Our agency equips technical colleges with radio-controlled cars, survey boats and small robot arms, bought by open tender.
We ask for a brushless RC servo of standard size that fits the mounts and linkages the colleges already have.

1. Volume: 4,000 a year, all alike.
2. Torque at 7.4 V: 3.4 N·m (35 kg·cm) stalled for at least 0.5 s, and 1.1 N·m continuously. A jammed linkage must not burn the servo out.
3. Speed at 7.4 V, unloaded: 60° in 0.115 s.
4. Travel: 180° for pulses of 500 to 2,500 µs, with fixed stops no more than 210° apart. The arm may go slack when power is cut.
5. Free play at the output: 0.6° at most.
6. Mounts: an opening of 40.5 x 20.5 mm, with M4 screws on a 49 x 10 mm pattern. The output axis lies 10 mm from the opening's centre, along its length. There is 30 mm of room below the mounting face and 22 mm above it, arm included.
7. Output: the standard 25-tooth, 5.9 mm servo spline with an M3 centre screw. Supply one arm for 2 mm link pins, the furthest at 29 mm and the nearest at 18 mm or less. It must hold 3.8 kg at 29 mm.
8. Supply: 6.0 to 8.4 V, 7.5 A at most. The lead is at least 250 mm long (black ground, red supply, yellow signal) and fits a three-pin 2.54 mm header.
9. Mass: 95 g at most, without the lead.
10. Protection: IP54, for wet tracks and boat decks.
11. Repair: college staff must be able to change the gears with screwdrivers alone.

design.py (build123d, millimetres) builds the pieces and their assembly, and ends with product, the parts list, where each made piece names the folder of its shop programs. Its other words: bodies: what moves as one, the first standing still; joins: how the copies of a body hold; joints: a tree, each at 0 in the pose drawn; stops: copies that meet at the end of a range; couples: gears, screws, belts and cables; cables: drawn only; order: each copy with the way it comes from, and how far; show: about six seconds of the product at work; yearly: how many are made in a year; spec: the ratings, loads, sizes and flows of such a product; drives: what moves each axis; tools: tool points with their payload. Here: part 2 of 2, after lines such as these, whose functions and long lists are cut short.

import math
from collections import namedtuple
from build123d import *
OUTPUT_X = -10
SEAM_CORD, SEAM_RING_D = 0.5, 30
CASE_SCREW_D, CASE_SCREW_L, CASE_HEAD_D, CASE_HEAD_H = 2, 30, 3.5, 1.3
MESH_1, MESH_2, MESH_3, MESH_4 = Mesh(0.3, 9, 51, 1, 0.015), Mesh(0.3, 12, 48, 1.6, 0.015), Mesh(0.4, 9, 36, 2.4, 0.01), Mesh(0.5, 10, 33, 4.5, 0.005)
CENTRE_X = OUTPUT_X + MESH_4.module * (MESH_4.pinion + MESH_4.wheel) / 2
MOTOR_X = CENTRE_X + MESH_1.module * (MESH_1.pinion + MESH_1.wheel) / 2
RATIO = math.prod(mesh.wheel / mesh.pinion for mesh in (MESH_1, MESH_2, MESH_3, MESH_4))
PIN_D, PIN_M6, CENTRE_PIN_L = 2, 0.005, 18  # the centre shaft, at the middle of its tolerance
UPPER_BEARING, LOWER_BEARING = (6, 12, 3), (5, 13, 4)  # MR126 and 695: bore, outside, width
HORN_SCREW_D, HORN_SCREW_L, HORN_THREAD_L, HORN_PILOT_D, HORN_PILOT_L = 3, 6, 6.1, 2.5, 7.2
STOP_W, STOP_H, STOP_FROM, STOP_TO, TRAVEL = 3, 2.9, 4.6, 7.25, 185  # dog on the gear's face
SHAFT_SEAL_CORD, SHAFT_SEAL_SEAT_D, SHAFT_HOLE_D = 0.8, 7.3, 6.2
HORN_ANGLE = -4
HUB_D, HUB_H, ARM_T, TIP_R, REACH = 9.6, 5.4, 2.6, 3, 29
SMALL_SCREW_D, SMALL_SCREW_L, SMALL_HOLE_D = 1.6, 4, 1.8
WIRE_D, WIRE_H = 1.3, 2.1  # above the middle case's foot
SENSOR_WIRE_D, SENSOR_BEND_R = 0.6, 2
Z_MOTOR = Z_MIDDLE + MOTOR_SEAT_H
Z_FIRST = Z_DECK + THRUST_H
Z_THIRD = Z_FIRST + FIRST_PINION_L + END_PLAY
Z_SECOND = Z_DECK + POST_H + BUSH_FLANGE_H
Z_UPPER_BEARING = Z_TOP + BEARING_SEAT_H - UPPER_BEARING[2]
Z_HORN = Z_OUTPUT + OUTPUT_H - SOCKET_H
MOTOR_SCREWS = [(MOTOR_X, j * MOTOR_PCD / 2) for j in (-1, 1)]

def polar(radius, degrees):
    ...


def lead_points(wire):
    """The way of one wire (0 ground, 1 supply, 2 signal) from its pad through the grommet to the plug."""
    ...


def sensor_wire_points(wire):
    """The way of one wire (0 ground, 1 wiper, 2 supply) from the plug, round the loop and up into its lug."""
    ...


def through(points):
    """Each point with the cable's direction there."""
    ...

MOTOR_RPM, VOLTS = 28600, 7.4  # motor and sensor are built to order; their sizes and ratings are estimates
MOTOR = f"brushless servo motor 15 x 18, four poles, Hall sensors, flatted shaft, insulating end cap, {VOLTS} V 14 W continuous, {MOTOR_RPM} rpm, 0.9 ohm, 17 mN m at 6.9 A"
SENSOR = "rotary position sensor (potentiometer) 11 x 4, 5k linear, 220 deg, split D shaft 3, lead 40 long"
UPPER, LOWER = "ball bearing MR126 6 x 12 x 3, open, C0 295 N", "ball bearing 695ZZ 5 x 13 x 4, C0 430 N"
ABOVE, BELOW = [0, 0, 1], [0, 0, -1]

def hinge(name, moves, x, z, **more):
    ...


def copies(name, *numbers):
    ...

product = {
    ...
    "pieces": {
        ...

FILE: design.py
        "First pinion": {"folder": "first_pinion", "material": "case-hardening steel 16MnCr5", "finish": "steel"},
        "First wheel": {"folder": "first_wheel", "material": "aluminium 7075-T6", "finish": "aluminium"},
        "Motor pinion": {"folder": "motor_pinion", "material": "brass C360", "finish": "brass"},
        "Shaft bush": {"folder": "shaft_bush", "material": "brass C360", "finish": "brass"},
        "Control board": {"folder": "control_board", "material": "FR4", "finish": "green"},
        "Thermal pad": {"folder": "thermal_pad", "material": "silicone", "finish": "grey rubber"},
        "Grommet": {"folder": "grommet", "material": "silicone", "finish": "black rubber"},
        "Motor stator": {"bought": MOTOR, "material": "steel", "finish": "nickel", "grams": 16,
                         "threads": [{"male": False, "d": SMALL_SCREW_D, "pitch": 0.35, "from": [0, y, 0], "to": [0, y, -SMALL_SCREW_L]} for _, y in MOTOR_SCREWS]},
        "Motor rotor": {"bought": MOTOR, "material": "steel", "finish": "steel", "grams": 3},
        "Sensor body": {"bought": SENSOR, "material": "PBT-GF30", "finish": "black plastic", "grams": 1.2},
        "Sensor shaft": {"bought": SENSOR, "material": "brass", "finish": "brass", "grams": 0.5},
        "Sensor plug": {"bought": "JST SHR-03V-S plug, three ways at 1.0, keyed, 1 A", "material": "PBT-GF30", "finish": "white plastic", "grams": 0.05},
        "Sensor socket": {"bought": "JST SM03B-SRSS-TB board socket, three ways at 1.0, side entry, 1 A", "material": "PA6-GF30", "finish": "white plastic", "grams": 0.08},
        "Upper inner ring": {"bought": UPPER, "material": "bearing steel 100Cr6", "finish": "steel", "grams": 0.4},
        "Upper outer ring": {"bought": UPPER, "material": "bearing steel 100Cr6", "finish": "steel", "grams": 0.85},
        "Lower inner ring": {"bought": LOWER, "material": "bearing steel 100Cr6", "finish": "steel", "grams": 0.65},
        "Lower outer ring": {"bought": LOWER, "material": "bearing steel 100Cr6", "finish": "steel", "grams": 1.65},
        "Centre shaft": {"bought": f"hardened dowel pin {PIN_D} m6 x {CENTRE_PIN_L}, steel, ISO 8734", "material": "hardened steel, 60 HRC", "finish": "ground steel", "grams": 0.44},
        "Case screw": {"bought": f"pan head screw M{CASE_SCREW_D} x {CASE_SCREW_L}, cross recess, JIS B 1111", "material": "steel", "finish": "nickel", "grams": 0.7,
                       "threads": [{"male": True, "d": CASE_SCREW_D, "pitch": 0.4, "from": [0, 0, 0], "to": [0, 0, -CASE_SCREW_L]}]},
        "Horn screw": {"bought": f"ISO7045 M{HORN_SCREW_D}x{HORN_SCREW_L}", "finish": "nickel"},
        "Small screw": {"bought": f"ISO7045 M{SMALL_SCREW_D}x{SMALL_SCREW_L}"},
        "Seam ring": {"bought": f"O-ring {SEAM_RING_D} x {SEAM_CORD}, NBR 70", "material": "rubber NBR", "finish": "black rubber", "grams": 0.03},
        "Shaft seal": {"bought": f"ORING {UPPER_BEARING[0]}x{SHAFT_SEAL_CORD}", "material": "rubber NBR"},
        "Lead plug": {"bought": "servo plug, three sockets at 2.54, keyed, gold contacts", "material": "PA6", "finish": "black plastic", "grams": 0.5},
    },
    "bodies": {
        "frame": ["Middle case-1"],
        "output": ["Output gear-1", "Horn-1", "Horn screw-1", "Upper inner ring-1", "Lower inner ring-1", "Sensor shaft-1"],
        "third gear": ["Third pinion-1", "Third wheel-1"],
        "second gear": ["Second pinion-1", "Second wheel-1"],
        "first gear": ["First pinion-1", "First wheel-1"],
        "rotor": ["Motor rotor-1", "Motor pinion-1"],
    },
    # Screws go in with thread locker and gears with grease; neither is drawn
    "joins": [
        # The pinions' teeth carry the torque in their wheels, which can't leave them in the closed case.
        ["Third pinion-1", "Third wheel-1", "press"],
        ["Second pinion-1", "Second wheel-1", "press"],
        ["First pinion-1", "First wheel-1", "press"],
        ["Motor pinion-1", "Motor rotor-1", "glue"],  # retaining compound; the flat carries the torque
        ["Lower outer ring-1", "Middle case-1", "press"],
        ["Upper outer ring-1", "Top case-1", "press"],
        ["Shaft bush-1", "Top case-1", "press"],
        ["Shaft bush-2", "Top case-1", "press"],
        ["Shaft bush-3", "Middle case-1", "press"],
        ["Sensor socket-1", "Control board-1", "solder"],
        ["Sensor plug-1", "Sensor socket-1", "press"],  # the connector's friction lock
        ["Control board-1", "Motor stator-1", "solder"],
    ],
    "joints": [
        hinge("output", "output", OUTPUT_X, Z_UPPER_BEARING, range=[-TRAVEL / 2 - HORN_ANGLE, TRAVEL / 2 - HORN_ANGLE]),
        hinge("third gear", "third gear", CENTRE_X, Z_THIRD),
        hinge("second gear", "second gear", MOTOR_X, Z_SECOND),
        hinge("first gear", "first gear", CENTRE_X, Z_FIRST),
        hinge("rotor", "rotor", MOTOR_X, Z_MOTOR),
    ],
    "stops": [{"joint": "output", "at": way * TRAVEL / 2 - HORN_ANGLE, "between": ["Output gear-1", "Top case-1"]} for way in (-1, 1)],
    # Backlash at the horn: 0.14 degrees in the teeth, and 0.5 with the play of bores and bushes. The third gear floats between the last two meshes, which so share their backlash.
    "couples": [
        {"follows": "third gear", "drive": "output", "ratio": -MESH_4.wheel / MESH_4.pinion, "between": ["Third pinion-1", "Output gear-1"]},
        {"follows": "second gear", "drive": "third gear", "ratio": -MESH_3.wheel / MESH_3.pinion, "between": ["Second pinion-1", "Third wheel-1"]},
        {"follows": "first gear", "drive": "second gear", "ratio": -MESH_2.wheel / MESH_2.pinion, "between": ["First pinion-1", "Second wheel-1"]},
        {"follows": "rotor", "drive": "first gear", "ratio": -MESH_1.wheel / MESH_1.pinion, "between": ["Motor pinion-1", "First wheel-1"]},
    ],
    # 17 mN m x 299.2 x 67 % gives 3.4 N m stalled, a third of it lasting; 28600 rpm / 299.2 gives 60 degrees in 0.105 s, which leaves 9 % for drag.
    # The output gear lies midway between its bearings. Stalled on the outer link hole, the lower one has 1.5 times its load as static rating;
    # the upper one has 3.4 at neutral and 0.85 at the ends of the travel (ISO 76 asks 0.5 of a slow ball bearing that needn't run quietly).
    "drives": [{"joint": "output", "by": ["Motor stator-1", "Motor rotor-1"], "rated": 1.1, "peak": 3.4, "speed": round(6 * MOTOR_RPM / RATIO), "brake": False}],
    "tools": [{"on": "Horn-1", "at": [OUTPUT_X + polar(REACH, HORN_ANGLE)[0], polar(REACH, HORN_ANGLE)[1], Z_HORN + HUB_H], "payload_kg": 3.8}],
    # VBAT: 6 to 8.4 V, 6.9 A at most, from the receiver by the lead's red and black wires (22 AWG) to J1.
    # +3V3: 20 mA from regulator U2, for the controller U1, the current amplifier U3, the Hall sensors and the position sensor.
    # Motor: half bridges Q1 to Q6 with shunt R7 and its amplifier U3; its three phase pins are soldered in J2, its five Hall pins in J3.
    # The controller holds the motor to 6.9 A, and so to 17 mN m, at any voltage.
    # A stall puts 43 W into the case, so the controller has to cut the current to a third after 0.6 s
    # Temperature sensor: thermistor RT1, 10k NTC, beside Q1 to Q6 and against the thermal pad, to U1's converter; at 60 C the controller lowers the current to 1.5 A.
    # Position sensor: its own lead, with a service loop and a keyed plug, to socket J4; wiper to U1's converter. Command: 500 to 2500 us by the yellow wire to J1. No brake.
    "cables": [
        *[{"d": WIRE_D, "finish": f"{colour} plastic", "through": through(lead_points(k))} for k, colour in enumerate(("black", "red", "yellow"))],
        *[{"d": SENSOR_WIRE_D, "finish": f"{colour} plastic", "through": through(sensor_wire_points(k))} for k, colour in enumerate(("black", "white", "red"))],
    ],
    "order": [
        {"put": ["Middle case-1"]},
        {"put": ["Lower inner ring-1", "Lower outer ring-1"], "from": ABOVE, "travel": 10},
        {"put": ["Shaft bush-3"], "from": ABOVE, "travel": 4},
        {"group": "motor", "steps": [{"put": ["Motor stator-1", "Motor rotor-1"]}, {"put": ["Motor pinion-1"], "from": ABOVE, "travel": 5}]},
        {"put": ["@motor"], "from": BELOW, "travel": 26},
        {"put": copies("Small screw", 1, 2), "from": ABOVE, "travel": 12},
        {"put": ["Sensor body-1", "Sensor shaft-1"], "from": BELOW, "travel": 24},
        {"put": copies("Small screw", 3, 4), "from": BELOW, "travel": 22},
        # On the bench the lead is threaded through the grommet and soldered flat on J1. The sensor's lead reaches 30 out of the case, and is plugged in there.
        # Board, grommet and lead then go in as one, and only the motor's pins are soldered in the case, from the open side.
        {"group": "board", "steps": [{"put": ["Control board-1"]}, {"put": ["Sensor socket-1"], "from": ABOVE, "travel": 4},
                                     {"put": ["Grommet-1", "Lead plug-1"], "from": [-1, 0, 0], "travel": 10}, {"put": ["Sensor plug-1"], "from": [0, -1, 0], "travel": 6}]},
        {"put": ["@board"], "from": BELOW, "travel": 8},
        # The first wheel is laid on the open deck and slid under the post, guided by the deck's walls; the shaft's lead-in centres it.
        {"group": "first gear", "steps": [{"put": ["First wheel-1"]}, {"put": ["First pinion-1"], "from": ABOVE, "travel": 4}]},
        {"put": ["@first gear"], "path": [[-1.3, 0, 0], [0, 0, 12]]},
        {"put": ["Centre shaft-1"], "from": ABOVE, "travel": 14},
        {"group": "second gear", "steps": [{"put": ["Second wheel-1"]}, {"put": ["Second pinion-1"], "from": ABOVE, "travel": 6}]},
        {"put": ["@second gear"], "from": ABOVE, "travel": 14},
        # The sensor's shaft stands out of the lower bearing, so the gear finds its flat in sight, before the journal enters.
        {"put": ["Output gear-1"], "from": ABOVE, "travel": 12},
        {"group": "third gear", "steps": [{"put": ["Third wheel-1"]}, {"put": ["Third pinion-1"], "from": BELOW, "travel": 4}]},
        {"put": ["@third gear"], "from": ABOVE, "travel": 18},
        {"put": ["Seam ring-2"], "from": ABOVE, "travel": 20},
        {"group": "top case", "steps": [{"put": ["Top case-1"]}, {"put": ["Shaft bush-1", "Shaft bush-2", "Shaft seal-1"], "from": BELOW, "travel": 16},
                                        {"put": ["Upper inner ring-1", "Upper outer ring-1"], "from": BELOW, "travel": 14}]},
        # The shaft seal is greased, and is opened by the lead-ins of spline and journal.
        {"put": ["@top case"], "from": ABOVE, "travel": 20},
        {"group": "cover", "steps": [{"put": ["Bottom cover-1"]}, {"put": ["Thermal pad-1", "Seam ring-1"], "from": ABOVE, "travel": 4}]},
        {"put": ["@cover"], "from": BELOW, "travel": 6},
        {"put": copies("Case screw", 1, 2, 3, 4), "from": BELOW, "travel": 34},
        {"put": ["Horn-1"], "from": ABOVE, "travel": 6},
        {"put": ["Horn screw-1"], "from": ABOVE, "travel": 10},
    ],
    "show": [
        {"move": {"output": 90 - HORN_ANGLE}, "seconds": 1.2},
        {"move": {"output": -90 - HORN_ANGLE}, "seconds": 2},
        {"move": {"output": 30}, "seconds": 1},
        {"move": {"output": -30}, "seconds": 0.8},
        {"move": {"output": 0}, "seconds": 0.8},
    ],
    "spec": {"grams": 78, "volts": VOLTS, "ip": 54, "loads": [{"joint": "output", "newton_metres": 3.4}]},
}
